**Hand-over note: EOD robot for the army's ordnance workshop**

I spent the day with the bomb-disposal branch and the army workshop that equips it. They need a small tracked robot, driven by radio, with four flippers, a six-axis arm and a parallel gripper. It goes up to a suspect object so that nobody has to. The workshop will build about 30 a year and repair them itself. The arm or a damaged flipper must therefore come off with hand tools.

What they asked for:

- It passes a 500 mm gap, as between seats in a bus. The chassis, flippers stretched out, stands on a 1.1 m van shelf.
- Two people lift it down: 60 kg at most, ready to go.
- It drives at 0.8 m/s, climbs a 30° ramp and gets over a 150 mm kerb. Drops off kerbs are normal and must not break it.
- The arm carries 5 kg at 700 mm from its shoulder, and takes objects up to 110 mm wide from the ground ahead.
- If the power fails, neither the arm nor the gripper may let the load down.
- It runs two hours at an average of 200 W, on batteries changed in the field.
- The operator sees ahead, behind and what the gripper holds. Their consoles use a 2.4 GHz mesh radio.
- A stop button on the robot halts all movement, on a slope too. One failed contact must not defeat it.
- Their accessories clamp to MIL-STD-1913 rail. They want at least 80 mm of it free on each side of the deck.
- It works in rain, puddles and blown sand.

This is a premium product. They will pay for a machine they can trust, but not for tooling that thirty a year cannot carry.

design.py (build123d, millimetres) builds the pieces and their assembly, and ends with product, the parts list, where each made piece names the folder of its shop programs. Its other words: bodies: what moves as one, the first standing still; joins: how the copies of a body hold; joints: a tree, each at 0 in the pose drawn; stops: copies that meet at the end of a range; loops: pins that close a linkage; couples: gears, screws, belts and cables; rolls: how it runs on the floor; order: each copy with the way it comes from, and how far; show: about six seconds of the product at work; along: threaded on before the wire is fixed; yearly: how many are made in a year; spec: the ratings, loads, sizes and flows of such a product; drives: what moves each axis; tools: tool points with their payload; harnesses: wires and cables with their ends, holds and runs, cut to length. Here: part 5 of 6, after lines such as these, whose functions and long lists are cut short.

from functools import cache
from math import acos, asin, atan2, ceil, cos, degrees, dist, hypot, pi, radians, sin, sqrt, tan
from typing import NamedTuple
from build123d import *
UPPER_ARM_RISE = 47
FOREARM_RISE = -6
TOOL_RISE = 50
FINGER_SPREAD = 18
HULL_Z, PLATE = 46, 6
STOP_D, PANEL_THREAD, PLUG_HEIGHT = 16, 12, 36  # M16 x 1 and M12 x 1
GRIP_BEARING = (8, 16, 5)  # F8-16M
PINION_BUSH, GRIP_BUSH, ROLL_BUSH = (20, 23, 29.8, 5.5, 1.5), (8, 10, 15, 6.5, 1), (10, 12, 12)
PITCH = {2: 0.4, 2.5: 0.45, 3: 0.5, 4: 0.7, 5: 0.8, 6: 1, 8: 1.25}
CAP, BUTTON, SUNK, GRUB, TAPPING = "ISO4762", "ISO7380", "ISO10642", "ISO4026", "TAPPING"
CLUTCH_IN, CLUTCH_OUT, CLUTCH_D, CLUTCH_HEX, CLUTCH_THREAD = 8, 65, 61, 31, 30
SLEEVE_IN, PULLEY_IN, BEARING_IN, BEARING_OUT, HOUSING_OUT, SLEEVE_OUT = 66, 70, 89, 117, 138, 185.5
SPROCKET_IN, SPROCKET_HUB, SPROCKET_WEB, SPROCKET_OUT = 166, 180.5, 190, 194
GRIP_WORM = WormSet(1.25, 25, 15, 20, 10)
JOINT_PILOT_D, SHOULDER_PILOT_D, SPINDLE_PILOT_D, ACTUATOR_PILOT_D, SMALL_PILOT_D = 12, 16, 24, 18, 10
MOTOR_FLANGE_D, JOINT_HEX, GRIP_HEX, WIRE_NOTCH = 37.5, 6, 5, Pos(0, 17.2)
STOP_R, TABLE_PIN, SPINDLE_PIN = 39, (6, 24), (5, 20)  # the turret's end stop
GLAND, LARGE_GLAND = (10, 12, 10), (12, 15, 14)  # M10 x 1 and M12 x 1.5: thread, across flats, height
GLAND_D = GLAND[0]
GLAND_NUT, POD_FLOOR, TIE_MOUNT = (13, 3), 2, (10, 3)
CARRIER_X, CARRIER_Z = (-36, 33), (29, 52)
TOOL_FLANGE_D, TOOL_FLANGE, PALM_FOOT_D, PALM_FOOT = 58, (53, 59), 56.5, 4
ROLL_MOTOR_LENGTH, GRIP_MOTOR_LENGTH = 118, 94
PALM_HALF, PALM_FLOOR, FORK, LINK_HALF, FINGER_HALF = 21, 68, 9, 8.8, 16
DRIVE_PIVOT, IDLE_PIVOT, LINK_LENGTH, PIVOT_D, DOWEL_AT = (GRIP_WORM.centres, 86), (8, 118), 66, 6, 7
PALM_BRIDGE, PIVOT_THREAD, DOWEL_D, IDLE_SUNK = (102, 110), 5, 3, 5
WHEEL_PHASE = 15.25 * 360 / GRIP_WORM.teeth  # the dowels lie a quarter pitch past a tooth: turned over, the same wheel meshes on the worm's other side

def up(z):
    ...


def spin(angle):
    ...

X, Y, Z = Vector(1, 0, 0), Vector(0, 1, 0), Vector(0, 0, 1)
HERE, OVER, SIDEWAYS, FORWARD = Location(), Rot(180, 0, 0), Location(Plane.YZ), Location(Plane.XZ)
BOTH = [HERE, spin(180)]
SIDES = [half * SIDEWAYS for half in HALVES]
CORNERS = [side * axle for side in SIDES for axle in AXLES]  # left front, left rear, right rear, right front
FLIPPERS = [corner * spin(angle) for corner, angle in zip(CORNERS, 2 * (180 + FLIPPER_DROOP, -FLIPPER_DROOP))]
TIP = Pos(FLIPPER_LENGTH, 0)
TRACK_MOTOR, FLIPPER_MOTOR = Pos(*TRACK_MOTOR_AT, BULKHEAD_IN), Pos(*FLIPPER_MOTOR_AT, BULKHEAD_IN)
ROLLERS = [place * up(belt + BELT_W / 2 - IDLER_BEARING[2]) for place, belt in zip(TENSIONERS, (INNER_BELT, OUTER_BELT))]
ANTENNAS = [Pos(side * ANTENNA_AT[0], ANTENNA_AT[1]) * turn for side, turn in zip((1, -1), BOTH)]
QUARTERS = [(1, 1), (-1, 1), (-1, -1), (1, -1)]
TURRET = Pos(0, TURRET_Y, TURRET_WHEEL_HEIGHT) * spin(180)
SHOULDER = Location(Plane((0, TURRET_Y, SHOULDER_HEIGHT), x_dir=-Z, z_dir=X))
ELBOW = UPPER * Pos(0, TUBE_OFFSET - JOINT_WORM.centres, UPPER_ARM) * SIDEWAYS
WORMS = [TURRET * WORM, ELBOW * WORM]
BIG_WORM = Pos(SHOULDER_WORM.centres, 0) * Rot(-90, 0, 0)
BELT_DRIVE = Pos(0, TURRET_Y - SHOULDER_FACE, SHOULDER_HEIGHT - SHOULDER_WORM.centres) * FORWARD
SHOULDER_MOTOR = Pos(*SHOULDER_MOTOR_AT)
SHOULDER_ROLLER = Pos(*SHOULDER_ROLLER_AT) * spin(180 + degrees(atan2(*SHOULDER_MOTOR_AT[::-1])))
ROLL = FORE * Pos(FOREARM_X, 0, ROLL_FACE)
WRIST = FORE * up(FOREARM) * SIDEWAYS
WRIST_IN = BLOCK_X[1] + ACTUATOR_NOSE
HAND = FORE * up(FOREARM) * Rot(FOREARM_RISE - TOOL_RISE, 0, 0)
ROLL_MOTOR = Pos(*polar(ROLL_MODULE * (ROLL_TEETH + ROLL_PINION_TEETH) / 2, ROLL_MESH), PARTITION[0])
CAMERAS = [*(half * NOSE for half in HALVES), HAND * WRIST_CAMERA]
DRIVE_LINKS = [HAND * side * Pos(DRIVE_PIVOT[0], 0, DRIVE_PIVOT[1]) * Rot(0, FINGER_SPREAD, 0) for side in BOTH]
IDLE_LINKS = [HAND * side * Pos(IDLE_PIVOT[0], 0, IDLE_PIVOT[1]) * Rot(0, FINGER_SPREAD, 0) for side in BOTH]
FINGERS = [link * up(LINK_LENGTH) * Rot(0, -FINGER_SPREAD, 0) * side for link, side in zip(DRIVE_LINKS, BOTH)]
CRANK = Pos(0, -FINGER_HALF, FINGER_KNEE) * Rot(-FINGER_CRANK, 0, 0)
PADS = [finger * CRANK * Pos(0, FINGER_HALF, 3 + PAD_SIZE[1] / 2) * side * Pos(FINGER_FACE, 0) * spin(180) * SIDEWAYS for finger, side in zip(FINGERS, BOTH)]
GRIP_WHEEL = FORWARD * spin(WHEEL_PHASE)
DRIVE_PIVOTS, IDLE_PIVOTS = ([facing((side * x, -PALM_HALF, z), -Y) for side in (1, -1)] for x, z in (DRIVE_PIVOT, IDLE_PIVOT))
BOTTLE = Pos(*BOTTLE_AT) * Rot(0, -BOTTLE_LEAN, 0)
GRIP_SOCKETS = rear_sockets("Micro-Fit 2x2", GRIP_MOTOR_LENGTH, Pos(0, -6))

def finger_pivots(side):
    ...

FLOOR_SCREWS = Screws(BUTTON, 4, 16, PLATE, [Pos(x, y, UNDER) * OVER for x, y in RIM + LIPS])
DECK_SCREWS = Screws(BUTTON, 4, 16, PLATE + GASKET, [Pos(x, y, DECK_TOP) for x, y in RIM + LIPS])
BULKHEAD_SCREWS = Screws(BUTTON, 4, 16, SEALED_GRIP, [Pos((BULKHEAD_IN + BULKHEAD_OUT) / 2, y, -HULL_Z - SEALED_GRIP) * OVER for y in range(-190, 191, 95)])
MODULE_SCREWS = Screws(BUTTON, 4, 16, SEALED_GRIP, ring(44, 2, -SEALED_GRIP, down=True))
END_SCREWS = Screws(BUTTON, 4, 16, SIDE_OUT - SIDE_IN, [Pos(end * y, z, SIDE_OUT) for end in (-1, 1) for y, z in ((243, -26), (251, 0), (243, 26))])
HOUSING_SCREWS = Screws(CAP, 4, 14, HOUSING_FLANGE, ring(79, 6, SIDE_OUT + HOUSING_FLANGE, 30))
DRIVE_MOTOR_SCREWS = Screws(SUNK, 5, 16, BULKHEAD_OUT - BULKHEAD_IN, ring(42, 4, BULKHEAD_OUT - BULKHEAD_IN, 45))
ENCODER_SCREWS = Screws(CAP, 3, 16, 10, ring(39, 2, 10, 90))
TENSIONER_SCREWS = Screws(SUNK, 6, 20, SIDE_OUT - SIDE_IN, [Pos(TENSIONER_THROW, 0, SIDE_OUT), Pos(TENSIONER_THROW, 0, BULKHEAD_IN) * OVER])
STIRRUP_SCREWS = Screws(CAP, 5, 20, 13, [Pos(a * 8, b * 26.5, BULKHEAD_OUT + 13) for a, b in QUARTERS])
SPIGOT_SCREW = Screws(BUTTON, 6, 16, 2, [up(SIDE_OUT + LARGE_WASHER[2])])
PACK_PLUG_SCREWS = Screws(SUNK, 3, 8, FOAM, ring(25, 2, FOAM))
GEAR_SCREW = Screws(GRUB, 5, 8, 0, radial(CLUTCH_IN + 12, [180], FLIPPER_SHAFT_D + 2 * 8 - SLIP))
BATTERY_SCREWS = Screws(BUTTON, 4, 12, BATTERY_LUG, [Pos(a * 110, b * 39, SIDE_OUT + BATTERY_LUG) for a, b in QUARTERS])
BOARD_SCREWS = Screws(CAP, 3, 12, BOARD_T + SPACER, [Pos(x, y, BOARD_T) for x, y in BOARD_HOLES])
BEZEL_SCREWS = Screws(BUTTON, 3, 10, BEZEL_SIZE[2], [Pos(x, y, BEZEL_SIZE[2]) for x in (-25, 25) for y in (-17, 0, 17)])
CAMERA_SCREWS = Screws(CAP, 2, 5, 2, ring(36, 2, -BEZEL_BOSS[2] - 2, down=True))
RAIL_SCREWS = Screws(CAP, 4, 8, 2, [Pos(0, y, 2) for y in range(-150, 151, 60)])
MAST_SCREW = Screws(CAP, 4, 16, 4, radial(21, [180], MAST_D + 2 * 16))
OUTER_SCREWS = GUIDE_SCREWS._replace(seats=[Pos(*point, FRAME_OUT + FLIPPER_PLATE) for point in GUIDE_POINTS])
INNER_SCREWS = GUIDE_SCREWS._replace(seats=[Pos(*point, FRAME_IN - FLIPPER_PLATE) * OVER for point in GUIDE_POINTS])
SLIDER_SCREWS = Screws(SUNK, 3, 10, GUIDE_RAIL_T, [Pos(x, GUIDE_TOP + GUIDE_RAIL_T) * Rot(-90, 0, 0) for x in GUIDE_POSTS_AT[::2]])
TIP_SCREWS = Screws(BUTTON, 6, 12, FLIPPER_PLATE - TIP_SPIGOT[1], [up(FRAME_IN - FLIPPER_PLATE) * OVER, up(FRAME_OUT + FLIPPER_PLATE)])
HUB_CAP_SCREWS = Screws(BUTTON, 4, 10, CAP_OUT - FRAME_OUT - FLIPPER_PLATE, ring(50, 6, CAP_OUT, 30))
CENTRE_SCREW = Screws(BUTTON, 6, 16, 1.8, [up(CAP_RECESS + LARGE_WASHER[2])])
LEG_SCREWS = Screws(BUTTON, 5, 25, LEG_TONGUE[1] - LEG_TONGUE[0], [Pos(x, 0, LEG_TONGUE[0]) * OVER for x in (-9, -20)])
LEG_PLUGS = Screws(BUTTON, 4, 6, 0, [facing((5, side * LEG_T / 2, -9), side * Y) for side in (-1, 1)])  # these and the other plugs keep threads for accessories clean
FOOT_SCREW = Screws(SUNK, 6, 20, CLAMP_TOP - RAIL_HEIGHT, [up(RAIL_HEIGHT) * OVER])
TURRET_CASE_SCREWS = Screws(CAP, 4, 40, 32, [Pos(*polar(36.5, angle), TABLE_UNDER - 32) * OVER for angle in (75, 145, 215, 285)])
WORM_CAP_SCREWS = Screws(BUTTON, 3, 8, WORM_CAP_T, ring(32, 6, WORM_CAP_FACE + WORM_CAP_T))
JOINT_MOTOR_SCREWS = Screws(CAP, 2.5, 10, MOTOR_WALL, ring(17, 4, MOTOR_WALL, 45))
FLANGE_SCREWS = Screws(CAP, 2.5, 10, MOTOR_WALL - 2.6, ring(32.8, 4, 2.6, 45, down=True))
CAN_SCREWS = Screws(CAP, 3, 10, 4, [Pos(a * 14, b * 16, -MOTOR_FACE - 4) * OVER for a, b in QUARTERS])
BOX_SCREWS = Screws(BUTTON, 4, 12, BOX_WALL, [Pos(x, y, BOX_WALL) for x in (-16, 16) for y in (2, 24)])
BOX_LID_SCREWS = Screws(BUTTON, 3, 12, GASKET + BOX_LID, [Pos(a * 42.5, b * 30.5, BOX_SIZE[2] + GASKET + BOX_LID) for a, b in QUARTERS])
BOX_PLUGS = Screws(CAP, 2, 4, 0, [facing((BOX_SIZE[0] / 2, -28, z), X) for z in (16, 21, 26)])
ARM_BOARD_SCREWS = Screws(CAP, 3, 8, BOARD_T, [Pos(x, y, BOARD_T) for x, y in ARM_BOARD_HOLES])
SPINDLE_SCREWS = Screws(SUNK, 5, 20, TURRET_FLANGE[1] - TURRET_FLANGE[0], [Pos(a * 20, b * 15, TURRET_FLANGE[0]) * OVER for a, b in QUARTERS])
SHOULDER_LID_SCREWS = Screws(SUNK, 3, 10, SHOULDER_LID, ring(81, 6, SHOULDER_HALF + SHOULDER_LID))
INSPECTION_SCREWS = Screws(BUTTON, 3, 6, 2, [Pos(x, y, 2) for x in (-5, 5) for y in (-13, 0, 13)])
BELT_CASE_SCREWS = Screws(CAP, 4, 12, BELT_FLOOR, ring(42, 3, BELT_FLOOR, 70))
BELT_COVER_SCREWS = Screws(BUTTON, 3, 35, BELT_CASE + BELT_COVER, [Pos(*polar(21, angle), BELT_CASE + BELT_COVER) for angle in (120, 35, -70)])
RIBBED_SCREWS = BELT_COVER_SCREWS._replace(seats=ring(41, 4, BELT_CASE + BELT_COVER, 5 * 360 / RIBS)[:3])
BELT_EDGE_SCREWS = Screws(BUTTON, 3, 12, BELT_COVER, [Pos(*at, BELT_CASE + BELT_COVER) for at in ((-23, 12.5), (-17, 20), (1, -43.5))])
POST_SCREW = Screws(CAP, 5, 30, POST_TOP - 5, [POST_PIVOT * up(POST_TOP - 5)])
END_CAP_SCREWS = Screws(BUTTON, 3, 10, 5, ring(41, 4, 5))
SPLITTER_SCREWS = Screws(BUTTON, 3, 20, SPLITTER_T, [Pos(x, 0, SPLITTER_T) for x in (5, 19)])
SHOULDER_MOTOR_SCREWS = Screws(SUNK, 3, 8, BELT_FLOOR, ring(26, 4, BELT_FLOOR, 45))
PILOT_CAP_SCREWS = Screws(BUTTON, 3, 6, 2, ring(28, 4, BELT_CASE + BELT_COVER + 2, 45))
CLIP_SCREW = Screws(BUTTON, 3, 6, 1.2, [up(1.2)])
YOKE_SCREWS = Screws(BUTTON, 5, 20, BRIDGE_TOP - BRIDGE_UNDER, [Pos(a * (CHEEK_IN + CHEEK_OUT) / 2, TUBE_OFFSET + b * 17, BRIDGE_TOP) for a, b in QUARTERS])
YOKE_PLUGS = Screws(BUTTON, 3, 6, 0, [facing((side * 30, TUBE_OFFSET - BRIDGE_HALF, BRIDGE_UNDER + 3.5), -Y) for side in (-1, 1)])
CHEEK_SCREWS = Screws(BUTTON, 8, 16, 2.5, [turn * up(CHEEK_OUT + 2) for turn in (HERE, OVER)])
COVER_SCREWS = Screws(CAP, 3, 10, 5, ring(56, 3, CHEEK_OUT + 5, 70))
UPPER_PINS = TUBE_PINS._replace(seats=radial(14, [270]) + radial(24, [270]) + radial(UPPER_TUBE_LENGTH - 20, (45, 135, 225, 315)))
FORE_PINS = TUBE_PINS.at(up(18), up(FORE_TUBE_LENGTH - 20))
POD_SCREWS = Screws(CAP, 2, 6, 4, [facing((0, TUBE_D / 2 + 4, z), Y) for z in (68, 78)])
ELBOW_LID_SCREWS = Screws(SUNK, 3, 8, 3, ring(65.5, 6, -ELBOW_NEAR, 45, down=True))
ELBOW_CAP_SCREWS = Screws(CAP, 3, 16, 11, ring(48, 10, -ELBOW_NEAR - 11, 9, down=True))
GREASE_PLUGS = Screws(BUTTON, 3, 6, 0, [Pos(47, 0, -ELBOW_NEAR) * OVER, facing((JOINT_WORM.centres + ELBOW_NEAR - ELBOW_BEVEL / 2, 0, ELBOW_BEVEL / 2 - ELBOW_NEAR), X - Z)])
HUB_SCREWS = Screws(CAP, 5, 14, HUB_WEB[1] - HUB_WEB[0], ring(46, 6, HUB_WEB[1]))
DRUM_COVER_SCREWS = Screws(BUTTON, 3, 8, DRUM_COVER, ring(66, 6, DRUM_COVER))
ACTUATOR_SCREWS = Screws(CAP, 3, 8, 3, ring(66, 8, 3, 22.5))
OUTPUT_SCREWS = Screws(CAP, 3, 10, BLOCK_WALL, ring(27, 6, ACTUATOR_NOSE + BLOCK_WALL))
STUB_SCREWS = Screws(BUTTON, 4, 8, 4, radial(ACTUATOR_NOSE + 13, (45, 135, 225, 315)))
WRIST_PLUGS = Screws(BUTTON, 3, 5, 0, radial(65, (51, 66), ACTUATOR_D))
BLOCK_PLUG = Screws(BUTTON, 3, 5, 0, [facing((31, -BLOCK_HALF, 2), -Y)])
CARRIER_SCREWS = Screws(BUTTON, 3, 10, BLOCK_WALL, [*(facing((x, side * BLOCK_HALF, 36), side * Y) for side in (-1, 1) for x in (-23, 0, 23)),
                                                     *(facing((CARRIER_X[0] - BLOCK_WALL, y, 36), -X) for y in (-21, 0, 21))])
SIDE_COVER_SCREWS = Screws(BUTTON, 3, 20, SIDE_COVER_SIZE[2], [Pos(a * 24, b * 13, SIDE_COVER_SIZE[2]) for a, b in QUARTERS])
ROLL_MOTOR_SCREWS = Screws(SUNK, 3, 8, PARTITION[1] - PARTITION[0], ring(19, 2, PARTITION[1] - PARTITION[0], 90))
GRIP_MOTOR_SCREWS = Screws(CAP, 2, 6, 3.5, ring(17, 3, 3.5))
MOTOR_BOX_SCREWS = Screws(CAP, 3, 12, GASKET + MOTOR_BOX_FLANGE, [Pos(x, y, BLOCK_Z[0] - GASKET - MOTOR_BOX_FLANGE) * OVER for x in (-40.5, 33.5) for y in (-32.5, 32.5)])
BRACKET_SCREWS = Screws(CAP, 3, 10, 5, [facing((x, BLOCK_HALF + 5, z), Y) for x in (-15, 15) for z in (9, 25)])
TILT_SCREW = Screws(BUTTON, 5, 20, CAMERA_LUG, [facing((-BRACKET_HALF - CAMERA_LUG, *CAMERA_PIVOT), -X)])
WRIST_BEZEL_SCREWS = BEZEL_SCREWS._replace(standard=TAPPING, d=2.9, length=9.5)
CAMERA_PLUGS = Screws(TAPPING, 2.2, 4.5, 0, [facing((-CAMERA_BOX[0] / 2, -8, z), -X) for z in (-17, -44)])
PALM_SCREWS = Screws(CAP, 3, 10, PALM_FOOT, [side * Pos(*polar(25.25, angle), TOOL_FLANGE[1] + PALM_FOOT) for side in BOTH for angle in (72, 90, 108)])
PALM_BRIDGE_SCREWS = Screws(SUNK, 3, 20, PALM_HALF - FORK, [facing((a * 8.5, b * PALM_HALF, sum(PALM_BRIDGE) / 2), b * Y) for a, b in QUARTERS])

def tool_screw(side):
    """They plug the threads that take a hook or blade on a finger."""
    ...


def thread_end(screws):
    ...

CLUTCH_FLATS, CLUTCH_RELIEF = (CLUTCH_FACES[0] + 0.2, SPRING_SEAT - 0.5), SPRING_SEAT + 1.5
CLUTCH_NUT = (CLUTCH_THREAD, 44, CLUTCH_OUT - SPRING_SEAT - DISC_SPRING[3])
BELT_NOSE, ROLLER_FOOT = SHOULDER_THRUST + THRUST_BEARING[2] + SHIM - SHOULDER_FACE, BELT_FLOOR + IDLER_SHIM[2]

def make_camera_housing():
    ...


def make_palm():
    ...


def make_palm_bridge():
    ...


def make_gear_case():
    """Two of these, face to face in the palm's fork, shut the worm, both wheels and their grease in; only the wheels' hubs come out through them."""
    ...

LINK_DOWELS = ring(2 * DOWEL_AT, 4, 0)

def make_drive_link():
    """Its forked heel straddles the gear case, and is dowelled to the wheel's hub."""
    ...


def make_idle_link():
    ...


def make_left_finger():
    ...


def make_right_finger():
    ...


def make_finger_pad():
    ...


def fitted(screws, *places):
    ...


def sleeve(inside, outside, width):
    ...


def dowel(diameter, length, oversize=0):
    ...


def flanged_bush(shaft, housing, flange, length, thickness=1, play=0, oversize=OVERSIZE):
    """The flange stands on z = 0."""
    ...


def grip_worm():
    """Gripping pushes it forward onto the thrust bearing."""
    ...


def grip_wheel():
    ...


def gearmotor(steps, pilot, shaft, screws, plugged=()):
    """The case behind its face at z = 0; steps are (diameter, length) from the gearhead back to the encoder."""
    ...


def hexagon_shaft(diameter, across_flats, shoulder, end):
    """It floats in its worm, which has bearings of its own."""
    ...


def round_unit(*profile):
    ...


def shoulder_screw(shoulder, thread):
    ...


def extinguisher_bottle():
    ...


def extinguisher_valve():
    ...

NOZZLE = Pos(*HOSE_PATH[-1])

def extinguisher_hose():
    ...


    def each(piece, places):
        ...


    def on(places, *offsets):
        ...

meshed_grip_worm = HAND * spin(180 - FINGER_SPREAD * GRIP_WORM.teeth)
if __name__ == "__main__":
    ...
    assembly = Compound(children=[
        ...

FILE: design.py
        CAMERAS[2] * make_camera_housing(),  # Camera housing-1
        *fitted(WRIST_BEZEL_SCREWS, CAMERAS[2]),  # Wrist bezel screw
        *fitted(CAMERA_PLUGS, CAMERAS[2]),  # Housing side screw
        HAND * up(TOOL_FLANGE[0]) * gearmotor([(22, 30), (22, GRIP_MOTOR_LENGTH - 62), (22, 32)], SMALL_PILOT_D, 6, GRIP_MOTOR_SCREWS, GRIP_SOCKETS),  # Grip motor-1
        meshed_grip_worm * up(TOOL_FLANGE[0]) * hexagon_shaft(6, GRIP_HEX, 8, 18),  # Grip motor shaft-1
        *fitted(GRIP_MOTOR_SCREWS, HAND * up(TOOL_FLANGE[0])),  # Grip motor screw
        HAND * make_palm(),  # Palm-1
        *fitted(PALM_SCREWS, HAND),  # Palm screw
        HAND * make_palm_bridge(),  # Palm bridge-1
        *fitted(PALM_BRIDGE_SCREWS, HAND),  # Palm bridge screw
        *each(flanged_bush(*GRIP_BUSH), on([HAND], up(PALM_FLOOR), up(PALM_BRIDGE[0]) * OVER)),  # Worm bush
        meshed_grip_worm * up(DRIVE_PIVOT[1]) * grip_worm(),  # Grip worm-1
        HAND * up(DRIVE_PIVOT[1] + GRIP_WORM.length / 2) * sleeve(*GRIP_BEARING[:2], GRIP_BEARING[2] - 1.6),  # Grip bearing inner-1
        HAND * up(PALM_BRIDGE[0] - GRIP_BUSH[4]) * OVER * sleeve(GRIP_BEARING[0] + 0.2, GRIP_BEARING[1], 1.5),  # Grip bearing outer-1
        *each(make_gear_case(), on(on([HAND], *BOTH), FORWARD)),  # Gear case
        *each(grip_wheel(), [link * GRIP_WHEEL * side * spin(-WHEEL_PHASE) for link, side in zip(DRIVE_LINKS, (HERE, OVER))]),  # Grip worm wheel

        *each(dowel(DOWEL_D, 16), on(on(on(DRIVE_LINKS, GRIP_WHEEL), *LINK_DOWELS), up(-8))),  # Link dowel
        *each(make_drive_link(), DRIVE_LINKS),  # Drive link
        *each(make_idle_link(), IDLE_LINKS),  # Idle link
        *each(shoulder_screw(PALM_HALF + FORK, 9.5), on([HAND], *DRIVE_PIVOTS)),  # Palm pivot
        *each(shoulder_screw(PALM_HALF + FORK - IDLE_SUNK, 7), on(on([HAND], *IDLE_PIVOTS), up(-IDLE_SUNK))),  # Idle pivot
        FINGERS[0] * make_left_finger(),  # Left finger-1
        FINGERS[1] * make_right_finger(),  # Right finger-1
        *each(shoulder_screw(FINGER_HALF + FORK, 7), [*on(FINGERS[:1], *finger_pivots(1)), *on(FINGERS[1:], *finger_pivots(-1))]),  # Finger pivot
        *[*fitted(tool_screw(1), FINGERS[0]), *fitted(tool_screw(-1), FINGERS[1])],  # Tool screw
        *each(make_finger_pad(), PADS),  # Finger pad

        BOTTLE * extinguisher_bottle(),  # Extinguisher bottle-1
        BOTTLE * extinguisher_valve(),  # Extinguisher valve-1
        BOTTLE * extinguisher_hose(),  # Extinguisher hose-1
        BOTTLE * NOZZLE * round_unit((0, -42), (21, -42, 1), (21, -20), (22, -20), (22, 0, 1), (0, 0)),  # Extinguisher nozzle-1
    ])


# ---------------------------------------------------------------- pieces
ALLOY, STRONG_ALLOY, STEEL, GEAR_STEEL, STAINLESS = "aluminium 6061-T6", "aluminium 7075-T6", "alloy steel 42CrMo4", "case-hardening steel 16MnCr5", "stainless steel 303"
BLACK, BLACK_PLASTIC, RUBBER = "#17181a anodised aluminium", "#17181a plastic", "black rubber"
MADE = [
    (ALLOY, BLACK, "Floor, Deck, Side plate, End block, Bulkhead, Camera bezel, Antenna base, Mast coupler, Pinion stirrup, Axle housing, Wheel, Sprocket, Guide block, Base table, Turret case, "
                   "Worm cap, Motor flange, Control box, Box lid, Shoulder housing, Shoulder lid, Inspection plate, Belt case, Belt cover, Pilot cap, Ribbed housing, Ribbed cap, Upper tube, "
                   "Elbow case, Elbow lid, Elbow hub, Drum cover, Forearm tube, Roll housing, Wrist case, Wrist block, Side cover, Bearing carrier, Camera bracket, Gear case"),
    (STRONG_ALLOY, "aluminium", "Hub cap"),
    (STRONG_ALLOY, BLACK, "Mast, Short post, Long post, Shoulder post, Inner plate, Outer plate, Leg, Cheek, Yoke bridge, Palm, Palm bridge, Drive link, Idle link, Left finger, Right finger"),
    (STEEL, "chrome", "Flipper shaft"),
    ("phosphor bronze", "bronze", "Clutch lining"),
    (STEEL, "steel", "Clutch hub, Pressure plate, Shoulder shaft"),
    (GEAR_STEEL, "steel", "Flipper gear, Flipper pinion, Roll gear, Roll pinion"),
    (STEEL, "blackened steel", "Wheel shaft, Turret spindle, Turret spacer, Elbow shaft, Roll stub"),
    (STAINLESS, "stainless steel", "Idler axle, Tool spindle"),
    ("stainless steel 304", "blackened steel", "Cable hoop"),
    ("PA12", BLACK_PLASTIC, "Battery case, Motor can, Left cheek cover, Right cheek cover, Camera pod, Elbow cap, Motor box, Camera housing"),
    ("acetal (POM)", BLACK_PLASTIC, "Idler"),
    ("acetal (POM)", "white plastic", "Guide rail"),
    ("rubber NR", RUBBER, "Tyre, Track, Finger pad"),
    ("rubber EPDM", RUBBER, "Deck gasket, Box gasket, Bezel gasket, Side gasket, Wrist gasket"),
    ("foam", RUBBER, "Battery gasket"),  # closed-cell EPDM
    ("acrylic", "clear", "Camera pane"),
    ("FR4", "green plastic", "Main board, Arm board"),
]
SCREWS = {
    "Floor screw": FLOOR_SCREWS, "Deck screw": DECK_SCREWS, "Bulkhead screw": BULKHEAD_SCREWS, "End screw": END_SCREWS, "Camera screw": CAMERA_SCREWS, "Bezel screw": BEZEL_SCREWS,
    "Battery screw": BATTERY_SCREWS, "Board screw": BOARD_SCREWS, "Module screw": MODULE_SCREWS, "Rail screw": RAIL_SCREWS, "Mast screw": MAST_SCREW,
    "Drive motor screw": DRIVE_MOTOR_SCREWS, "Gear screw": GEAR_SCREW, "Encoder screw": ENCODER_SCREWS, "Housing screw": HOUSING_SCREWS, "Guide rail screw": SLIDER_SCREWS,
    "Inner plate screw": INNER_SCREWS, "Outer plate screw": OUTER_SCREWS, "Tip screw": TIP_SCREWS, "Hub cap screw": HUB_CAP_SCREWS, "Centre screw": CENTRE_SCREW,
    "Tensioner screw": TENSIONER_SCREWS, "Stirrup screw": STIRRUP_SCREWS, "Battery plug screw": PACK_PLUG_SCREWS,
    "Leg screw": LEG_SCREWS, "Foot screw": FOOT_SCREW, "Box screw": BOX_SCREWS, "Arm board screw": ARM_BOARD_SCREWS, "Box lid screw": BOX_LID_SCREWS,
    "Turret case screw": TURRET_CASE_SCREWS, "Spindle screw": SPINDLE_SCREWS, "Worm cap screw": WORM_CAP_SCREWS, "Joint motor screw": JOINT_MOTOR_SCREWS, "Can screw": CAN_SCREWS,
    "Shoulder lid screw": SHOULDER_LID_SCREWS, "Inspection screw": INSPECTION_SCREWS, "Clip screw": CLIP_SCREW, "Belt case screw": BELT_CASE_SCREWS,
    "Shoulder motor screw": SHOULDER_MOTOR_SCREWS, "Pilot cap screw": PILOT_CAP_SCREWS, "Ribbed housing screw": RIBBED_SCREWS, "Ribbed cap screw": END_CAP_SCREWS,
    "Cheek screw": CHEEK_SCREWS, "Cover screw": COVER_SCREWS, "Yoke screw": YOKE_SCREWS, "Upper tube screw": UPPER_PINS, "Pod screw": POD_SCREWS, "Elbow lid screw": ELBOW_LID_SCREWS,
    "Elbow cap screw": ELBOW_CAP_SCREWS, "Hub screw": HUB_SCREWS, "Drum cover screw": DRUM_COVER_SCREWS, "Forearm tube screw": FORE_PINS, "Actuator screw": ACTUATOR_SCREWS,
    "Output screw": OUTPUT_SCREWS, "Stub screw": STUB_SCREWS, "Side cover screw": SIDE_COVER_SCREWS, "Motor box screw": MOTOR_BOX_SCREWS, "Roll motor screw": ROLL_MOTOR_SCREWS,
    "Carrier screw": CARRIER_SCREWS, "Bracket screw": BRACKET_SCREWS, "Tilt screw": TILT_SCREW, "Wrist bezel screw": WRIST_BEZEL_SCREWS, "Grip motor screw": GRIP_MOTOR_SCREWS,
    "Palm screw": PALM_SCREWS, "Palm bridge screw": PALM_BRIDGE_SCREWS, "Tool screw": tool_screw(1),
    "Spigot screw": SPIGOT_SCREW, "Flange screw": FLANGE_SCREWS, "Belt cover screw": BELT_COVER_SCREWS, "Splitter screw": SPLITTER_SCREWS, "Leg side screw": LEG_PLUGS,
    "Box front screw": BOX_PLUGS, "Yoke front screw": YOKE_PLUGS, "Grease screw": GREASE_PLUGS, "Wrist case screw": WRIST_PLUGS, "Drain screw": BLOCK_PLUG, "Housing side screw": CAMERA_PLUGS,
    "Post screw": POST_SCREW, "Cover edge screw": BELT_EDGE_SCREWS,
}
HIGH_TENSILE = ["Stirrup screw", "Belt case screw", "Post screw", "Flange screw", "Hub screw", "Actuator screw", "Output screw"]  # class 12.9; the others are A2-70


def point(place, x=0, y=0, z=0):
    return [round(v, 3) for v in (place * Pos(x, y, z)).position]


def way(place, direction=Z):
    return [round(v, 6) for v in (place * Pos(direction)).position - place.position]


def tapped(screws):
    return [{"male": False, "d": screws.d, "pitch": PITCH[screws.d], "from": point(s, z=-screws.grip), "to": point(s, z=-thread_end(screws))} for s in screws.seats]


def stud(d, pitch, length, start=0):
    return [{"male": True, "d": d, "pitch": pitch, "from": [0, 0, -start], "to": [0, 0, -start - length]}]


def bought(name, grams, material="steel", finish=None, **more):
    return {"bought": name, "grams": grams, "material": material, "finish": finish or material, **more}


def motor(piece, name, grams, shaft_grams, screws):
    return {piece: bought(name, grams - shaft_grams, finish="dark grey paint", threads=tapped(screws)), f"{piece} shaft": bought(name, shaft_grams)}


def bearing(piece, name, grams):
    return {f"{piece} inner": bought(name, 0.4 * grams), f"{piece} outer": bought(name, 0.6 * grams)}


ACTUATOR = "hollow-shaft strain wave actuator 48 V 40 W 100:1, 20 Nm, with crossed roller bearing, seal, brake, two encoders and CAN driver"
ENCODER_UNIT = "through-shaft magnetic absolute encoder 5 V, 12 bit PWM, bore 20"
WORM_SHAFT, WORM_WHEEL = "case-hardened and ground worm shaft, single start,", "throated worm wheel of aluminium bronze CuAl10Ni,"  # sold as matched sets
EXTINGUISHER = "fire extinguisher 2.3 kg with hose"
PIECES = {
    **{name: {"folder": name.lower().replace(" ", "_"), "material": material, "finish": finish} for material, finish, names in MADE for name in names.split(", ")},
    **{name: {"bought": f"{s.standard} {'' if s.standard == TAPPING else 'M'}{s.d}x{s.length}", "finish": "blackened steel" if name in HIGH_TENSILE else "stainless steel"}
       for name, s in SCREWS.items()},
    **motor("Track motor", "brushless planetary gear motor 48 V 300 W 43:1, 11 Nm, with brake, encoder and CAN driver with 12 V safe torque off and brake input", 1250, 62, DRIVE_MOTOR_SCREWS),
    **motor("Flipper motor", "brushless planetary gear motor 48 V 120 W 353:1, 50 Nm, splined shaft, with brake, encoder and CAN driver", 1250, 60, DRIVE_MOTOR_SCREWS),
    **motor("Joint motor", "brushless planetary gear motor 48 V 100 W 103:1, 4.5 Nm, with brake, multi-turn absolute encoder and CAN driver", 420, 9, JOINT_MOTOR_SCREWS),
    **motor("Shoulder motor", "brushless planetary gear motor 48 V 150 W 138:1, 9.1 Nm, with brake, multi-turn absolute encoder and CAN driver", 600, 18, SHOULDER_MOTOR_SCREWS),
    **motor("Roll motor", "brushless planetary gear motor 48 V 25 W 100:1, 3.6 Nm, with brake, multi-turn absolute encoder and CAN driver", 270, 6, ROLL_MOTOR_SCREWS),
    **motor("Grip motor", "brushless planetary gear motor 48 V 30 W 231:1, 3.7 Nm, with shaft seal, 0.02 Nm brake, encoder and CAN driver", 200, 6, GRIP_MOTOR_SCREWS),
    "Joint worm": bought(f"{WORM_SHAFT} module 1.5", 74),
    "Shoulder worm": bought(f"{WORM_SHAFT} module 2", 168),
    "Grip worm": bought(f"{WORM_SHAFT} module 1.25", 25),
    "Joint worm wheel": bought(f"{WORM_WHEEL} module 1.5, 36 teeth, two keyways", 176, "bronze"),
    "Shoulder worm wheel": bought(f"{WORM_WHEEL} module 2, 34 teeth, two keyways", 538, "bronze"),
    "Grip worm wheel": bought(f"{WORM_WHEEL} module 1.25, 25 teeth, with four dowel holes", 60, "bronze"),
    "Wrist actuator": bought(ACTUATOR, 440, "aluminium", BLACK),
    "Wrist actuator output": bought(ACTUATOR, 130, threads=tapped(OUTPUT_SCREWS)),
    **bearing("Main bearing", "sealed ball bearing 6806-2RS 30 x 42 x 7", 26),
    **bearing("Idler bearing", "BEARING 6903", 17),
    **bearing("Wheel bearing", "sealed ball bearing 6006-2RS 30 x 55 x 13", 116),
    **bearing("Clutch bearing", "sealed ball bearing 6907-2RS 35 x 55 x 10", 74),
    **bearing("Plate bearing", "sealed stainless ball bearing 6808-2RS 40 x 52 x 7", 33),
    **bearing("Encoder bearing", "BEARING 6804", 18),
    **bearing("Pulley bearing", "BEARING 6901", 11),
    **bearing("Worm bearing", "angular contact ball bearing 7000 10 x 26 x 8", 20),
    **bearing("Thrust bearing", "angular contact ball bearing 7201 12 x 32 x 10", 36),
    **bearing("Pilot bearing", "BEARING 686", 3),
    **bearing("Grip bearing", "thrust ball bearing F8-16M 8 x 16 x 5", 4),
    "Flipper encoder": bought(ENCODER_UNIT, 22, "aluminium", BLACK),
    "Encoder ring": bought(ENCODER_UNIT, 15),
    "Shaft seal": bought("radial shaft seal 35 x 47 x 7 NBR", 9, "rubber NBR", RUBBER),
    "Wheel seal": bought("radial shaft seal 35 x 55 x 8 NBR", 16, "rubber NBR", RUBBER),
    **dict.fromkeys(("Shoulder seal", "Cap seal"), bought("radial shaft seal 30 x 37 x 4 NBR", 3, "rubber NBR", RUBBER)),
    "Worm seal": bought("radial shaft seal 12 x 22 x 7 NBR", 3, "rubber NBR", RUBBER),
    "Tool seal": bought("radial shaft seal 35 x 42 x 4 NBR", 3.5, "rubber NBR", RUBBER),
    "Floor seal": bought("self-centring bonded sealing washer M4, 4.9 x 8.6 x 1, stainless with NBR lip", 0.3, "stainless steel"),
    "Battery insert": bought("closed-end press-in threaded insert M4, knurled, watertight, 7 x 9.2", 2.2, "stainless steel",
                             threads=[{**stud(BATTERY_SCREWS.d, PITCH[BATTERY_SCREWS.d], 7.5)[0], "male": False}]),
    "Circlip": bought("circlip DIN 471 30 x 1.5", 3, "spring steel", "blackened steel", flexible=True),
    "Tensioner circlip": bought("circlip DIN 471 17 x 1", 0.8, "spring steel", "blackened steel", flexible=True),
    "Shaft O-ring": {"bought": "ORING 20x1.8", "material": "rubber NBR"},
    "Cover O-ring": {"bought": "ORING 57.6x1.5", "material": "rubber NBR"},
    "Shaft bush": bought("PTFE-lined bronze flanged bush 20 x 23 x 16.5", 16, "bronze"),
    "Stirrup bush": bought("PTFE-lined steel flanged bush 20 x 23 x 7", 8),
    "Pinion bush": bought("PTFE-lined steel bush 10 x 12 x 12", 3),
    "Disc spring": bought("disc spring EN 16983 60 x 30.5 x 3", 49, "spring steel", "blackened steel"),
    "Clutch nut": bought("self-locking slotted ring nut M30 x 1", 26, threads=[{"male": False, "d": CLUTCH_THREAD, "pitch": 1, "from": [0, 0, 0], "to": [0, 0, CLUTCH_NUT[2]]}]),
    "Thrust washer": bought("polymer thrust washer 38 x 62 x 1.5", 4, "PA6", "dark grey plastic"),
    "Worm bush": bought("PTFE-lined steel flanged bush 8 x 10 x 7.5", 2),
    "Idler shim": bought("shim ring DIN 988 17 x 24 x 1", 2, "stainless steel"),
    "Worm shim": bought("shim ring DIN 988 19 x 26 x 0.3", 0.6),  # this and the next are picked to take up the worm's end play
    "Shoulder shim": bought("shim ring DIN 988 22 x 32 x 0.3", 1),
    "Track carcass": bought("endless woven aramid band 47 x 0.8, 851 round, dipped for rubber", 35, "fabric", RUBBER),
    **{name: bought(f"parallel key DIN 6885 {size}", grams) for name, size, grams in (("Gear key", "6 x 6 x 56", 15), ("Pulley key", "6 x 4 x 18", 3), ("Wheel key", "6 x 4 x 36", 7),
                                                                                      ("Joint key", "8 x 7 x 18", 7), ("Shoulder key", "8 x 7 x 32", 13), ("Roll key", "4 x 4 x 8", 0.9))},
    "Motor pulley": bought("twin timing pulley 5MGT-15, 22 teeth, bore 12 with keyway", 75, "aluminium"),
    "Inner pulley": bought("timing pulley 5MGT-15, 44 teeth, with hub, bore 30 with two keyways", 165, "aluminium"),
    "Outer pulley": bought("timing pulley 5MGT-15, 44 teeth, bore 30 with two keyways", 130, "aluminium"),
    "Shoulder pulley": bought("timing pulley 5MGT-15, 17 teeth, D-bore 10", 52),
    **{name: bought(f"timing belt {length}-5MGT-15, polyurethane with carbon cord", grams, "TPU", RUBBER)
       for name, length, grams in (("Short belt", 475, 24), ("Long belt", 665, 33), ("Shoulder belt", 200, 10))},
    "Camera": bought("HD camera module 12 V 1.5 W, balanced analogue video", 22, "ABS", BLACK_PLASTIC),
    "Pod camera": bought("HD bullet camera 12 mm, 12 V 1 W, balanced analogue video", 6, "aluminium", BLACK),
    "Lamp": bought("sealed LED lamp 10 mm, 12 V 1 W", 3, "aluminium", "#f0efc8 plastic"),
    "Battery pack": bought("lithium-ion battery pack 13S1P 21700, 46.8 V 5 Ah 25 A, in a hard case, with protection board, thermistor and floating XT60 socket", 1120, "ABS", "blue plastic"),
    "Battery plug": bought("panel plug XT60E-M, 30 A", 6, "PA6", "yellow plastic"),
    "Computer": bought("embedded computer with four balanced video inputs, inertial unit, CAN and Ethernet, 12 V 10 W", 190, "aluminium", threads=tapped(MODULE_SCREWS)),
    "Radio": bought("2 x 2 mesh radio 2.4 GHz with Ethernet, 12 V 8 W", 190, "aluminium", threads=tapped(MODULE_SCREWS)),
    "Braking resistor": bought("thick-film braking resistor 6.8 ohm 300 W for a cold plate, with thermistor and leads", 95, "aluminium", threads=tapped(MODULE_SCREWS)),
    "Antenna": bought("whip antenna 2.4 GHz on a spring, M6 stud, with 1.13 mm coaxial lead", 35, "ABS", BLACK_PLASTIC, threads=stud(6, 1, 10)),
    "Stop button": bought("emergency stop switch 16 mm, latching, 2 NC, 30 V 3 A, IP65", 22, "PA6", "red plastic", threads=stud(STOP_D, 1, 8)),
    "Main switch": bought("latching push switch 12 mm, 60 V 2 A, IP67", 10, "aluminium", BLACK, threads=stud(PANEL_THREAD, 1, 8)),
    "Arm socket": bought("push-pull panel socket, 12 pins, four of them 10 A, IP68", 18, "brass", "blackened steel", threads=stud(STOP_D, 1, 8)),
    "Arm plug": bought("push-pull cable plug, 12 pins, four of them 10 A, IP68", 28, "brass", "blackened steel"),
    "Cable splitter": bought("moulded Y-splitter, IP67, with a 12-pin push-pull socket and two cable outlets", 45, "PA6", BLACK_PLASTIC),
    **dict.fromkeys(("Cable gland", "Small gland"), bought("cable gland M10 x 1, 4 to 6 mm", 3, "PA6", BLACK_PLASTIC, threads=stud(GLAND_D, 1, 5))),
    "Large gland": bought("cable gland M12 x 1.5, 4 to 7 mm", 4, "PA6", BLACK_PLASTIC, threads=stud(LARGE_GLAND[0], 1.5, 5)),
    "Gland nut": bought("gland lock nut M10 x 1", 2, "brass", threads=[{**stud(GLAND_D, 1, GLAND_NUT[1])[0], "male": False}]),
    "Cable clip": bought("nylon P-clip 6 mm", 1, "PA6", BLACK_PLASTIC),
    "Small clip": bought("nylon P-clip 5 mm", 1, "PA6", BLACK_PLASTIC),
    "Grommet": bought("sleeve grommet 2 x 6", 0.2, "rubber EPDM", RUBBER),
    "Can grommet": bought("sleeve grommet for 5 mm cable in a 9 mm hole", 0.3, "rubber EPDM", RUBBER),
    "Box drain": bought("one-way duckbill drain for a 6 mm hole", 0.2, "rubber EPDM", RUBBER),
    "Service bung": bought("blanking plug for a 38 mm hole", 8, "rubber EPDM", RUBBER),
    "Tie mount": bought("self-adhesive cable tie mount 10 x 10", 0.2, "PA6", "white plastic"),
    "Board spacer": bought("nylon spacer 3.2 x 6 x 5", 0.2, "PA6", "white plastic"),
    "Deck rail": bought("accessory rail MIL-STD-1913, 320 long", 115, "aluminium", BLACK),
    "Rail clamp": bought("rail clamp MIL-STD-1913 with thumb nut", 50, "aluminium", BLACK),
    **dict.fromkeys(("Centre washer", "Spigot washer"), bought("large washer 6.4 x 22 x 1.5", 4, "stainless steel")),
    "Cheek washer": bought("large washer 8.4 x 32 x 2", 12, "stainless steel"),
    "Link dowel": {"bought": "ISO2338 3x16"},
    **dict.fromkeys(("Hull dowel", "Cover dowel", "Tool dowel"), {"bought": "ISO2338 4x10"}),
    "Table stop pin": bought("hardened dowel ISO 8734 6 x 24", 5, finish="blackened steel"),
    "Spindle stop pin": bought("hardened dowel ISO 8734 5 x 20", 3, finish="blackened steel"),
    "Palm pivot": bought("low-head shoulder screw 6 x 30, M5", 10, "stainless steel", threads=stud(5, PITCH[5], 9.5, PALM_HALF + FORK)),
    **dict.fromkeys(("Idle pivot", "Finger pivot"), bought("low-head shoulder screw 6 x 25, M5", 8, "stainless steel", threads=stud(5, PITCH[5], 7, FINGER_HALF + FORK))),
    "Extinguisher bottle": bought(EXTINGUISHER, 3700, finish="#12995a paint", prop=True),
    "Extinguisher valve": bought(EXTINGUISHER, 250, finish="zinc steel", prop=True),
    "Extinguisher hose": bought(EXTINGUISHER, 80, "rubber", RUBBER, prop=True),
    "Extinguisher nozzle": bought(EXTINGUISHER, 30, "aluminium", prop=True),
}
PIECES["Antenna base"]["threads"] = stud(PANEL_THREAD, 1, PLATE - 2, 2)
PIECES["Clutch hub"]["threads"] = stud(CLUTCH_THREAD, 1, CLUTCH_OUT - CLUTCH_RELIEF, -CLUTCH_OUT)
PIECES["Deck"]["threads"] = [{"male": False, "d": PANEL_THREAD, "pitch": 1, "from": point(place), "to": point(place, z=-PLATE)} for place in ANTENNAS]


# ---------------------------------------------------------------- what moves as one, and what holds it together
def copies(names, *numbers):
    """Copies of the named pieces; for screws, a number means a whole set."""
    found = []
    for name in names.split(", "):
        size = len(SCREWS[name].seats) if name in SCREWS else 1
        found += [f"{name}-{(n - 1) * size + k + 1}" for n in numbers or [1] for k in range(size)]
    return found


def pair(n):
    return 2 * n - 1, 2 * n


WHEELS = ["left front wheel", "left rear wheel", "right rear wheel", "right front wheel"]
IDLERS = [name.replace("wheel", "idler") for name in WHEELS]
AXLE_PULLEYS = ["Inner pulley-1", "Outer pulley-1", "Inner pulley-2", "Outer pulley-2"]
TURRET_BEARINGS, SHOULDER_BEARINGS, ELBOW_BEARINGS, TOOL_BEARINGS = pair(1), pair(2), pair(3), pair(4)
FLIPPER_PAIRS = {"rear": (1, 2, 3), "front": (2, 4, 1)}  # its drive, the corner beside the gear, the other corner
END_BLOCK_DOWELS = {1: (9, 10, 15, 16), 2: (11, 12, 13, 14)}
ROLLER_BEARINGS, ROLLER_SHIM = pair(9), "Idler shim-9"
HANDS = {1: "left", 2: "right"}
BELTS = [(n, length, f"{side} {length} tensioner") for n, side in HANDS.items() for length in ("short", "long")]


def link_dowels(n):
    return copies("Link dowel", *pair(2 * n - 1), *pair(2 * n))


def flipper_frame(n):
    return (copies("Inner plate, Plate bearing outer, Outer plate, Inner plate screw, Outer plate screw, Idler axle, Tip screw, Track, Track carcass", n)
            + copies("Hub cap, Cap seal, Hub cap screw, Centre washer, Centre screw", n) + copies("Guide block, Guide rail, Guide rail screw, Idler bearing inner, Idler shim", *pair(n)))


BODIES = {
    "hull": ["Floor-1"],
    **{wheel: [pulley, *copies("Wheel shaft, Wheel, Tyre, Sprocket, Shaft O-ring, Shaft bush, Plate bearing inner", n), *copies("Wheel bearing inner, Circlip, Pulley key, Wheel key", *pair(n))]
       for n, (wheel, pulley) in enumerate(zip(WHEELS, AXLE_PULLEYS), 1)},
    **{idler: copies("Idler", n) + copies("Idler bearing outer", *pair(n)) for n, idler in enumerate(IDLERS, 1)},
    **{f"{side} track motor": copies("Track motor shaft, Motor pulley, Pulley bearing inner", n) for n, side in HANDS.items()},
    **{tensioner: copies("Idler bearing outer", *pair(4 + k)) for k, (_, _, tensioner) in enumerate(BELTS, 1)},
    **{f"{end} flippers": copies("Flipper shaft, Flipper gear, Gear key, Gear screw, Encoder ring, Clutch hub, Pressure plate, Disc spring, Clutch nut, Clutch bearing inner", n)
       + copies("Clutch lining", *pair(n)) + copies("Encoder bearing inner", 3 - n) + flipper_frame(a) + flipper_frame(b) for end, (n, a, b) in FLIPPER_PAIRS.items()},
    **{f"{end} flipper motor": copies("Flipper motor shaft, Flipper pinion", n) for end, (n, _, _) in FLIPPER_PAIRS.items()},
    "turret": copies("Turret spindle, Spindle screw, Turret spacer, Joint worm wheel, Shoulder housing, Inspection plate, Inspection screw, Belt case, Belt cover, Belt case screw, "
                     "Shoulder motor, Shoulder motor screw, Shoulder belt, Pilot bearing outer, Pilot cap, Pilot cap screw, Ribbed housing, Ribbed housing screw, Ribbed cap, Ribbed cap screw")
    + copies("Shoulder lid, Shoulder lid screw, Shoulder seal, Thrust washer, Thrust bearing outer, Clip screw, Joint key, Cover dowel", 1, 2) + copies("Main bearing inner", *TURRET_BEARINGS)
    + copies("Main bearing outer", *SHOULDER_BEARINGS) + copies("Idler bearing inner", *ROLLER_BEARINGS) + ["Circlip-9", "Arm plug-2", "Small gland-3", ROLLER_SHIM]
    + copies("Shoulder shim, Cable clip, Small clip, Worm seal, Shoulder post, Post screw, Spindle stop pin, Belt cover screw, Cover edge screw, Cable splitter, Splitter screw"),
    "turret worm": copies("Joint worm, Joint motor shaft") + copies("Worm bearing inner", 1, 2),
    "shoulder worm": ["Shoulder worm-1", "Shoulder pulley-2", *copies("Thrust bearing inner", 1, 2)],
    "shoulder motor": copies("Shoulder motor shaft, Shoulder pulley, Pilot bearing inner"),
    "shoulder tensioner": copies("Idler bearing outer", *ROLLER_BEARINGS),
    "upper arm": copies("Shoulder shaft, Shoulder worm wheel, Cheek screw, Left cheek cover, Right cheek cover, Yoke bridge, Service bung, Yoke screw, Upper tube, Upper tube screw, "
                        "Camera pod, Gland nut, Pod camera, Pod screw, Elbow case, Elbow lid, Elbow lid screw, Elbow cap, Elbow cap screw, Yoke front screw, Grease screw")
    + copies("Shoulder key, Cheek, Cheek washer, Cover screw", 1, 2) + copies("Joint motor, Joint motor screw, Motor flange, Flange screw, Worm shim, Worm cap, Worm cap screw", 2) + copies("Worm bearing outer", 3, 4)
    + copies("Main bearing inner", *SHOULDER_BEARINGS) + copies("Main bearing outer", *ELBOW_BEARINGS) + ["Shaft seal-2", "Small gland-1"],
    "elbow worm": copies("Joint worm, Joint motor shaft", 2) + copies("Worm bearing inner", 3, 4),
    "forearm": copies("Elbow shaft, Elbow hub, Hub screw, Drum cover, Cover O-ring, Drum cover screw, Forearm tube, Forearm tube screw, Roll housing, Wrist actuator, Actuator screw, Tie mount")
    + copies("Joint worm wheel", 2) + copies("Joint key", 3, 4) + copies("Main bearing inner", *ELBOW_BEARINGS) + copies("Cable hoop", 1, 2) + ["Circlip-10"],
    "wrist": copies("Wrist actuator output, Output screw, Roll stub, Stub screw, Wrist case, Wrist case screw")
    + copies("Drum cover, Cover O-ring, Drum cover screw, Wrist actuator, Actuator screw, Tie mount", 2),
    "hand": copies("Wrist block, Grommet, Side cover, Side cover screw, Motor box, Motor box screw, Roll motor, Roll motor screw, Bearing carrier, Carrier screw, Camera bracket, Bracket screw, "
                   "Tilt screw, Camera housing, Wrist bezel screw, Housing side screw, Drain screw, Side gasket, Wrist gasket, Pinion bush, Tool seal, Box drain")
    + copies("Wrist actuator output, Output screw, Grommet", 2) + copies("Camera bezel, Bezel gasket, Camera pane, Camera, Camera screw, Tie mount", 3) + copies("Main bearing outer", *TOOL_BEARINGS),
    "roll motor": copies("Roll motor shaft, Roll pinion"),
    "palm": copies("Tool spindle, Tool dowel, Roll gear, Roll key, Grip motor, Grip motor screw, Palm, Palm screw, Palm bridge, Palm bridge screw, Grip bearing outer") + copies("Worm bush, Gear case", 1, 2)
    + copies("Palm pivot, Idle pivot", 1, 2) + copies("Main bearing inner", *TOOL_BEARINGS) + ["Circlip-11", "Tie mount-4"],
    "grip worm": copies("Grip worm, Grip motor shaft, Grip bearing inner"),
    **{f"{side} drive link": copies("Drive link, Grip worm wheel", n) + link_dowels(n) for n, side in HANDS.items()},
    **{f"{side} idle link": copies("Idle link", n) for n, side in HANDS.items()},
    **{f"{side} finger": [f"{side.title()} finger-1", *copies("Finger pad, Tool screw", n), *copies("Finger pivot", *pair(n))] for n, side in HANDS.items()},
    "extinguisher": copies("Extinguisher bottle, Extinguisher valve, Extinguisher hose, Extinguisher nozzle"),
}


def joined(kind, these, that):
    return [[this, that, kind] for this in these]


def seated(piece, numbers, shaft, housing):  # light fits, H7 and j5 or m5; shoulders, clips and caps keep the rings in place
    return joined("press", copies(f"{piece} inner", *numbers), shaft) + joined("press", copies(f"{piece} outer", *numbers), housing)


def slid_on(piece, n, shaft, housing):
    """Where no anvil reaches, the journal is f7, and a weak retaining compound, which parts for service, keeps the ring from creeping."""
    return [[f"{piece} inner-{n}", shaft, "glue"], [f"{piece} outer-{n}", housing, "press"]]


# Pulleys on motor shafts and the shoulder's worm take their torque by key or flat; retaining compound keeps them in place along the shaft.
# Machine screws go in with a locking thread sealant. These screwed seams are closed on a bead of flange sealant, which parts with a knife:
SEALED = [
    *(["Floor-1", wall] for wall in copies("Side plate, End block", 1, 2)), *([side, block] for side in copies("Side plate", 1, 2) for block in copies("End block", 1, 2)),
    *([f"Axle housing-{k}", f"Side plate-{n}"] for n in HANDS for k in pair(n)), *([f"Spigot washer-{n}", f"Side plate-{n}"] for n in HANDS),
    ["Turret case-1", "Base table-1"], ["Motor can-1", "Turret case-1"], ["Worm cap-1", "Turret case-1"],
    *([cover, "Shoulder housing-1"] for cover in copies("Shoulder lid", 1, 2) + copies("Inspection plate, Belt case")),
    ["Belt cover-1", "Belt case-1"], ["Pilot cap-1", "Belt cover-1"], ["Ribbed housing-1", "Belt case-1"], ["Ribbed cap-1", "Ribbed housing-1"], ["Camera pod-1", "Upper tube-1"],
    ["Worm cap-2", "Elbow case-1"], ["Elbow lid-1", "Elbow case-1"], ["Elbow cap-1", "Elbow lid-1"], ["Elbow cap-1", "Elbow case-1"], ["Elbow hub-1", "Elbow shaft-1"],
    ["Wrist actuator-1", "Roll housing-1"], ["Roll stub-1", "Wrist actuator output-1"], ["Wrist case-1", "Roll stub-1"], ["Wrist actuator-2", "Wrist case-1"],
    ["Wrist block-1", "Wrist actuator output-2"], ["Bearing carrier-1", "Wrist block-1"], ["Grip motor-1", "Tool spindle-1"],
    ["Gear case-1", "Gear case-2"], *([half, "Palm-1"] for half in copies("Gear case", 1, 2)), *([f"Centre washer-{n}", f"Hub cap-{n}"] for n in (1, 2, 3, 4)),
]
JOINS = [
    *([*seam, "glue"] for seam in SEALED),
    *(join for n in (1, 2, 3, 4) for join in [
        *seated("Wheel bearing", pair(n), f"Wheel shaft-{n}", f"Axle housing-{n}"), *seated("Idler bearing", pair(n), f"Idler axle-{n}", f"Idler-{n}"),
        [f"Shaft bush-{n}", f"Wheel shaft-{n}", "press"], [f"Wheel seal-{n}", f"Axle housing-{n}", "press"], [f"Cap seal-{n}", f"Hub cap-{n}", "press"],
        *seated("Plate bearing", [n], f"Wheel-{n}", f"Inner plate-{n}"), *joined("press", copies("Battery insert", *pair(n)), f"Side plate-{ceil(n / 2)}"),
        [f"Tyre-{n}", f"Wheel-{n}", "glue"], [f"Track-{n}", f"Track carcass-{n}", "overmould"],
        [f"Rail clamp-{n}", "Deck rail-2" if QUARTERS[n - 1][0] > 0 else "Deck rail-1", "clamp"]]),
    *(join for n in (1, 2) for join in [
        [f"Motor pulley-{n}", f"Track motor shaft-{n}", "glue"], [f"Encoder ring-{n}", f"Flipper shaft-{n}", "glue"], [f"Cable hoop-{n}", "Elbow hub-1", "glue"],
        [f"Lamp-{n}", f"End block-{n}", "glue"], [f"Battery gasket-{n}", f"Side plate-{n}", "glue"], *joined("glue", copies("Mast coupler, Antenna base", n), f"Mast-{n}"),
        [f"Stirrup bush-{2 * n - 1}", f"Bulkhead-{n}", "press"], [f"Stirrup bush-{2 * n}", f"Pinion stirrup-{n}", "press"],
        *joined("press", copies("Hull dowel", *pair(n), *pair(2 + n)), f"Bulkhead-{n}"), *joined("press", copies("Hull dowel", *END_BLOCK_DOWELS[n]), f"End block-{n}"),
        *slid_on("Pulley bearing", n, f"Track motor shaft-{n}", f"Side plate-{n}"), *seated("Clutch bearing", [n], f"Clutch hub-{n}", f"Bulkhead-{n}"),
        *seated("Encoder bearing", [n], f"Flipper shaft-{3 - n}", f"Bulkhead-{n}"),
        [f"Shoulder seal-{n}", f"Shoulder lid-{n}", "press"], *seated("Main bearing", [SHOULDER_BEARINGS[n - 1]], "Shoulder shaft-1", f"Shoulder lid-{n}"),
        *joined("press", link_dowels(n), f"Grip worm wheel-{n}"), [f"Finger pad-{n}", f"{HANDS[n].title()} finger-1", "glue"]]),
    *([ring, f"{length.title()} post-{n}", "press"] for k, (n, length, _) in enumerate(BELTS, 1) for ring in copies("Idler bearing inner", *pair(4 + k))),  # push fits under a circlip
    *joined("glue", ["Yoke bridge-1", "Elbow case-1"], "Upper tube-1"), *joined("glue", ["Elbow hub-1", "Roll housing-1"], "Forearm tube-1"),
    *([f"Camera pane-{n}", f"Camera bezel-{n}", "glue"] for n in (1, 2, 3)),
    *seated("Main bearing", TURRET_BEARINGS[:1], "Turret spindle-1", "Turret case-1"), *seated("Main bearing", TURRET_BEARINGS[1:], "Turret spindle-1", "Base table-1"),
    *seated("Main bearing", ELBOW_BEARINGS[:1], "Elbow shaft-1", "Elbow lid-1"), *seated("Main bearing", ELBOW_BEARINGS[1:], "Elbow shaft-1", "Elbow case-1"),
    *seated("Main bearing", TOOL_BEARINGS, "Tool spindle-1", "Bearing carrier-1"),
    *seated("Worm bearing", (1, 2), "Joint worm-1", "Turret case-1"), *seated("Worm bearing", (3, 4), "Joint worm-2", "Elbow case-1"),
    *slid_on("Thrust bearing", 1, "Shoulder worm-1", "Shoulder housing-1"), *seated("Thrust bearing", [2], "Shoulder worm-1", "Shoulder housing-1"),
    *slid_on("Pilot bearing", 1, "Shoulder motor shaft-1", "Belt cover-1"),
    ["Shaft seal-1", "Base table-1", "press"], ["Shaft seal-2", "Elbow case-1", "press"], ["Worm seal-1", "Belt case-1", "press"], ["Tool seal-1", "Bearing carrier-1", "press"],
    *joined("press", copies("Idler bearing inner", *ROLLER_BEARINGS), "Shoulder post-1"), *joined("press", copies("Cover dowel", 1, 2), "Belt case-1"), ["Box drain-1", "Motor box-1", "press"],
    ["Arm plug-1", "Arm socket-1", "press"], ["Arm plug-2", "Cable splitter-1", "press"],  # they latch, and let go when the sleeve is pulled

    ["Table stop pin-1", "Base table-1", "press"], ["Spindle stop pin-1", "Turret spindle-1", "press"], ["Tool dowel-1", "Tool spindle-1", "press"],
    ["Grommet-1", "Wrist block-1", "press"], ["Grommet-2", "Camera housing-1", "press"], ["Can grommet-1", "Motor can-1", "press"], ["Service bung-1", "Yoke bridge-1", "press"],
    ["Shoulder pulley-1", "Shoulder motor shaft-1", "glue"], ["Shoulder pulley-2", "Shoulder worm-1", "glue"], ["Pinion bush-1", "Bearing carrier-1", "press"],
    ["Worm bush-1", "Palm-1", "press"], ["Worm bush-2", "Palm bridge-1", "press"], ["Pod camera-1", "Camera pod-1", "glue"],
    *([f"Tie mount-{n}", under, "glue"] for n, under in enumerate(("Wrist actuator-1", "Wrist actuator-2", "Wrist block-1", "Grip motor-1"), 1)),
]


# ---------------------------------------------------------------- axes and drives
def hinge(name, on, moves, place, direction=Z, **more):
    return {"name": name, "type": "hinge", "on": on, "moves": moves, "at": point(place), "axis": way(place, direction), **more}


def across(name, on, place):
    return hinge(name, on, name, Pos(place.position), X)


def geared(follows, drive, ratio, follower, driver):
    return {"follows": follows, "drive": drive, "ratio": ratio, "between": [follower, driver]}


def belted(follows, drive, follower, driver, belt, **more):
    return {"follows": follows, "drive": drive, "between": [follower, driver], "belt": belt, **more}


def driven(joint, piece, n, rated, peak, speed, part="shaft", **more):
    return {"joint": joint, "by": [f"{piece}-{n}", f"{piece} {part}-{n}"], "rated": rated, "peak": peak, "speed": speed, **more}


UNHOOK = way(HAND * CRANK * Rot(0, 7, 0))
# The arm's ranges are the controller's, which also keeps the arm off the flippers and the ground, and the front and rear flippers off each other.
# Keep-out zone round the masts: the turret passes 125 degrees only while the elbow is nearer than 190 to its axis and the forearm and load are above 620;
# with the turret within 45 degrees of straight ahead, the shoulder leans back no further than 130 degrees unless the arm is being stowed between the masts.
JOINTS = [
    *(across(wheel, "hull", corner * up(BEARING_OUT)) for wheel, corner in zip(WHEELS, CORNERS)),
    *(across(f"{side} track motor", "hull", SIDES[n - 1] * TRACK_MOTOR) for n, side in HANDS.items()),
    *(across(tensioner, "hull", SIDES[n - 1] * ROLLERS[k % 2]) for k, (n, _, tensioner) in enumerate(BELTS)),
    *(across(f"{end} flippers", "hull", CORNERS[a - 1] * up(SLEEVE_IN)) for end, (_, a, _) in FLIPPER_PAIRS.items()),
    *(across(f"{end} flipper motor", "hull", SIDES[n - 1] * FLIPPER_MOTOR) for end, (n, _, _) in FLIPPER_PAIRS.items()),
    *(across(idler, f"{idler.split()[1]} flippers", flipper * TIP * up(SPROCKET_IN)) for idler, flipper in zip(IDLERS, FLIPPERS)),
    hinge("turret", "hull", "turret", TURRET, range=[-170, 170]),
    hinge("turret worm", "hull", "turret worm", WORMS[0]),
    hinge("shoulder", "turret", "upper arm", SHOULDER, range=[UPPER_ARM_RISE - 172, UPPER_ARM_RISE + 8]),
    hinge("shoulder worm", "turret", "shoulder worm", SHOULDER * BIG_WORM),
    hinge("shoulder motor", "turret", "shoulder motor", BELT_DRIVE * SHOULDER_MOTOR, -Z),
    hinge("shoulder tensioner", "turret", "shoulder tensioner", BELT_DRIVE * SHOULDER_ROLLER * up(ROLLER_FOOT), -Z),
    hinge("elbow", "upper arm", "forearm", ELBOW, range=[FOREARM_RISE - UPPER_ARM_RISE - 25, FOREARM_RISE - UPPER_ARM_RISE + 155]),
    hinge("elbow worm", "upper arm", "elbow worm", WORMS[1]),
    hinge("forearm roll", "forearm", "wrist", ROLL, range=[-170, 170]),
    hinge("wrist pitch", "wrist", "hand", WRIST * up(WRIST_IN), range=[TOOL_RISE - FOREARM_RISE - 100, TOOL_RISE - FOREARM_RISE + 100]),
    hinge("tool roll", "hand", "palm", HAND * up(CARRIER_Z[1]), range=[-180, 180]),
    hinge("roll motor", "hand", "roll motor", HAND * ROLL_MOTOR),
    hinge("grip", "palm", "left drive link", DRIVE_LINKS[0], Y, range=[-FINGER_SPREAD, 80 - FINGER_SPREAD]),
    hinge("right drive link", "palm", "right drive link", DRIVE_LINKS[1], Y),
    hinge("grip worm", "palm", "grip worm", HAND * up(DRIVE_PIVOT[1])),
    *(hinge(f"{side} idle link", "palm", f"{side} idle link", IDLE_LINKS[n - 1], Y) for n, side in HANDS.items()),
    *(hinge(f"{side} finger", f"{side} drive link", f"{side} finger", FINGERS[n - 1], Y) for n, side in HANDS.items()),
    # The load only hangs by its hose over the left finger, and is lifted off it
    {"name": "extinguisher", "type": "slide", "on": "left finger", "moves": "extinguisher", "at": point(BOTTLE), "axis": UNHOOK, "range": [0, 400], "loose": True},
]
TURRET_STOP = 180 - degrees(asin((TABLE_PIN[0] + SPINDLE_PIN[0]) / 2 / STOP_R))
STOPS = [{"joint": "turret", "at": round(side * TURRET_STOP, 1), "between": ["Spindle stop pin-1", "Table stop pin-1"]} for side in (-1, 1)]
LOOPS = [{"between": [f"{side} finger", f"{side} idle link"], "at": point(IDLE_LINKS[n - 1], z=LINK_LENGTH), "axis": way(HAND, Y)} for n, side in HANDS.items()]
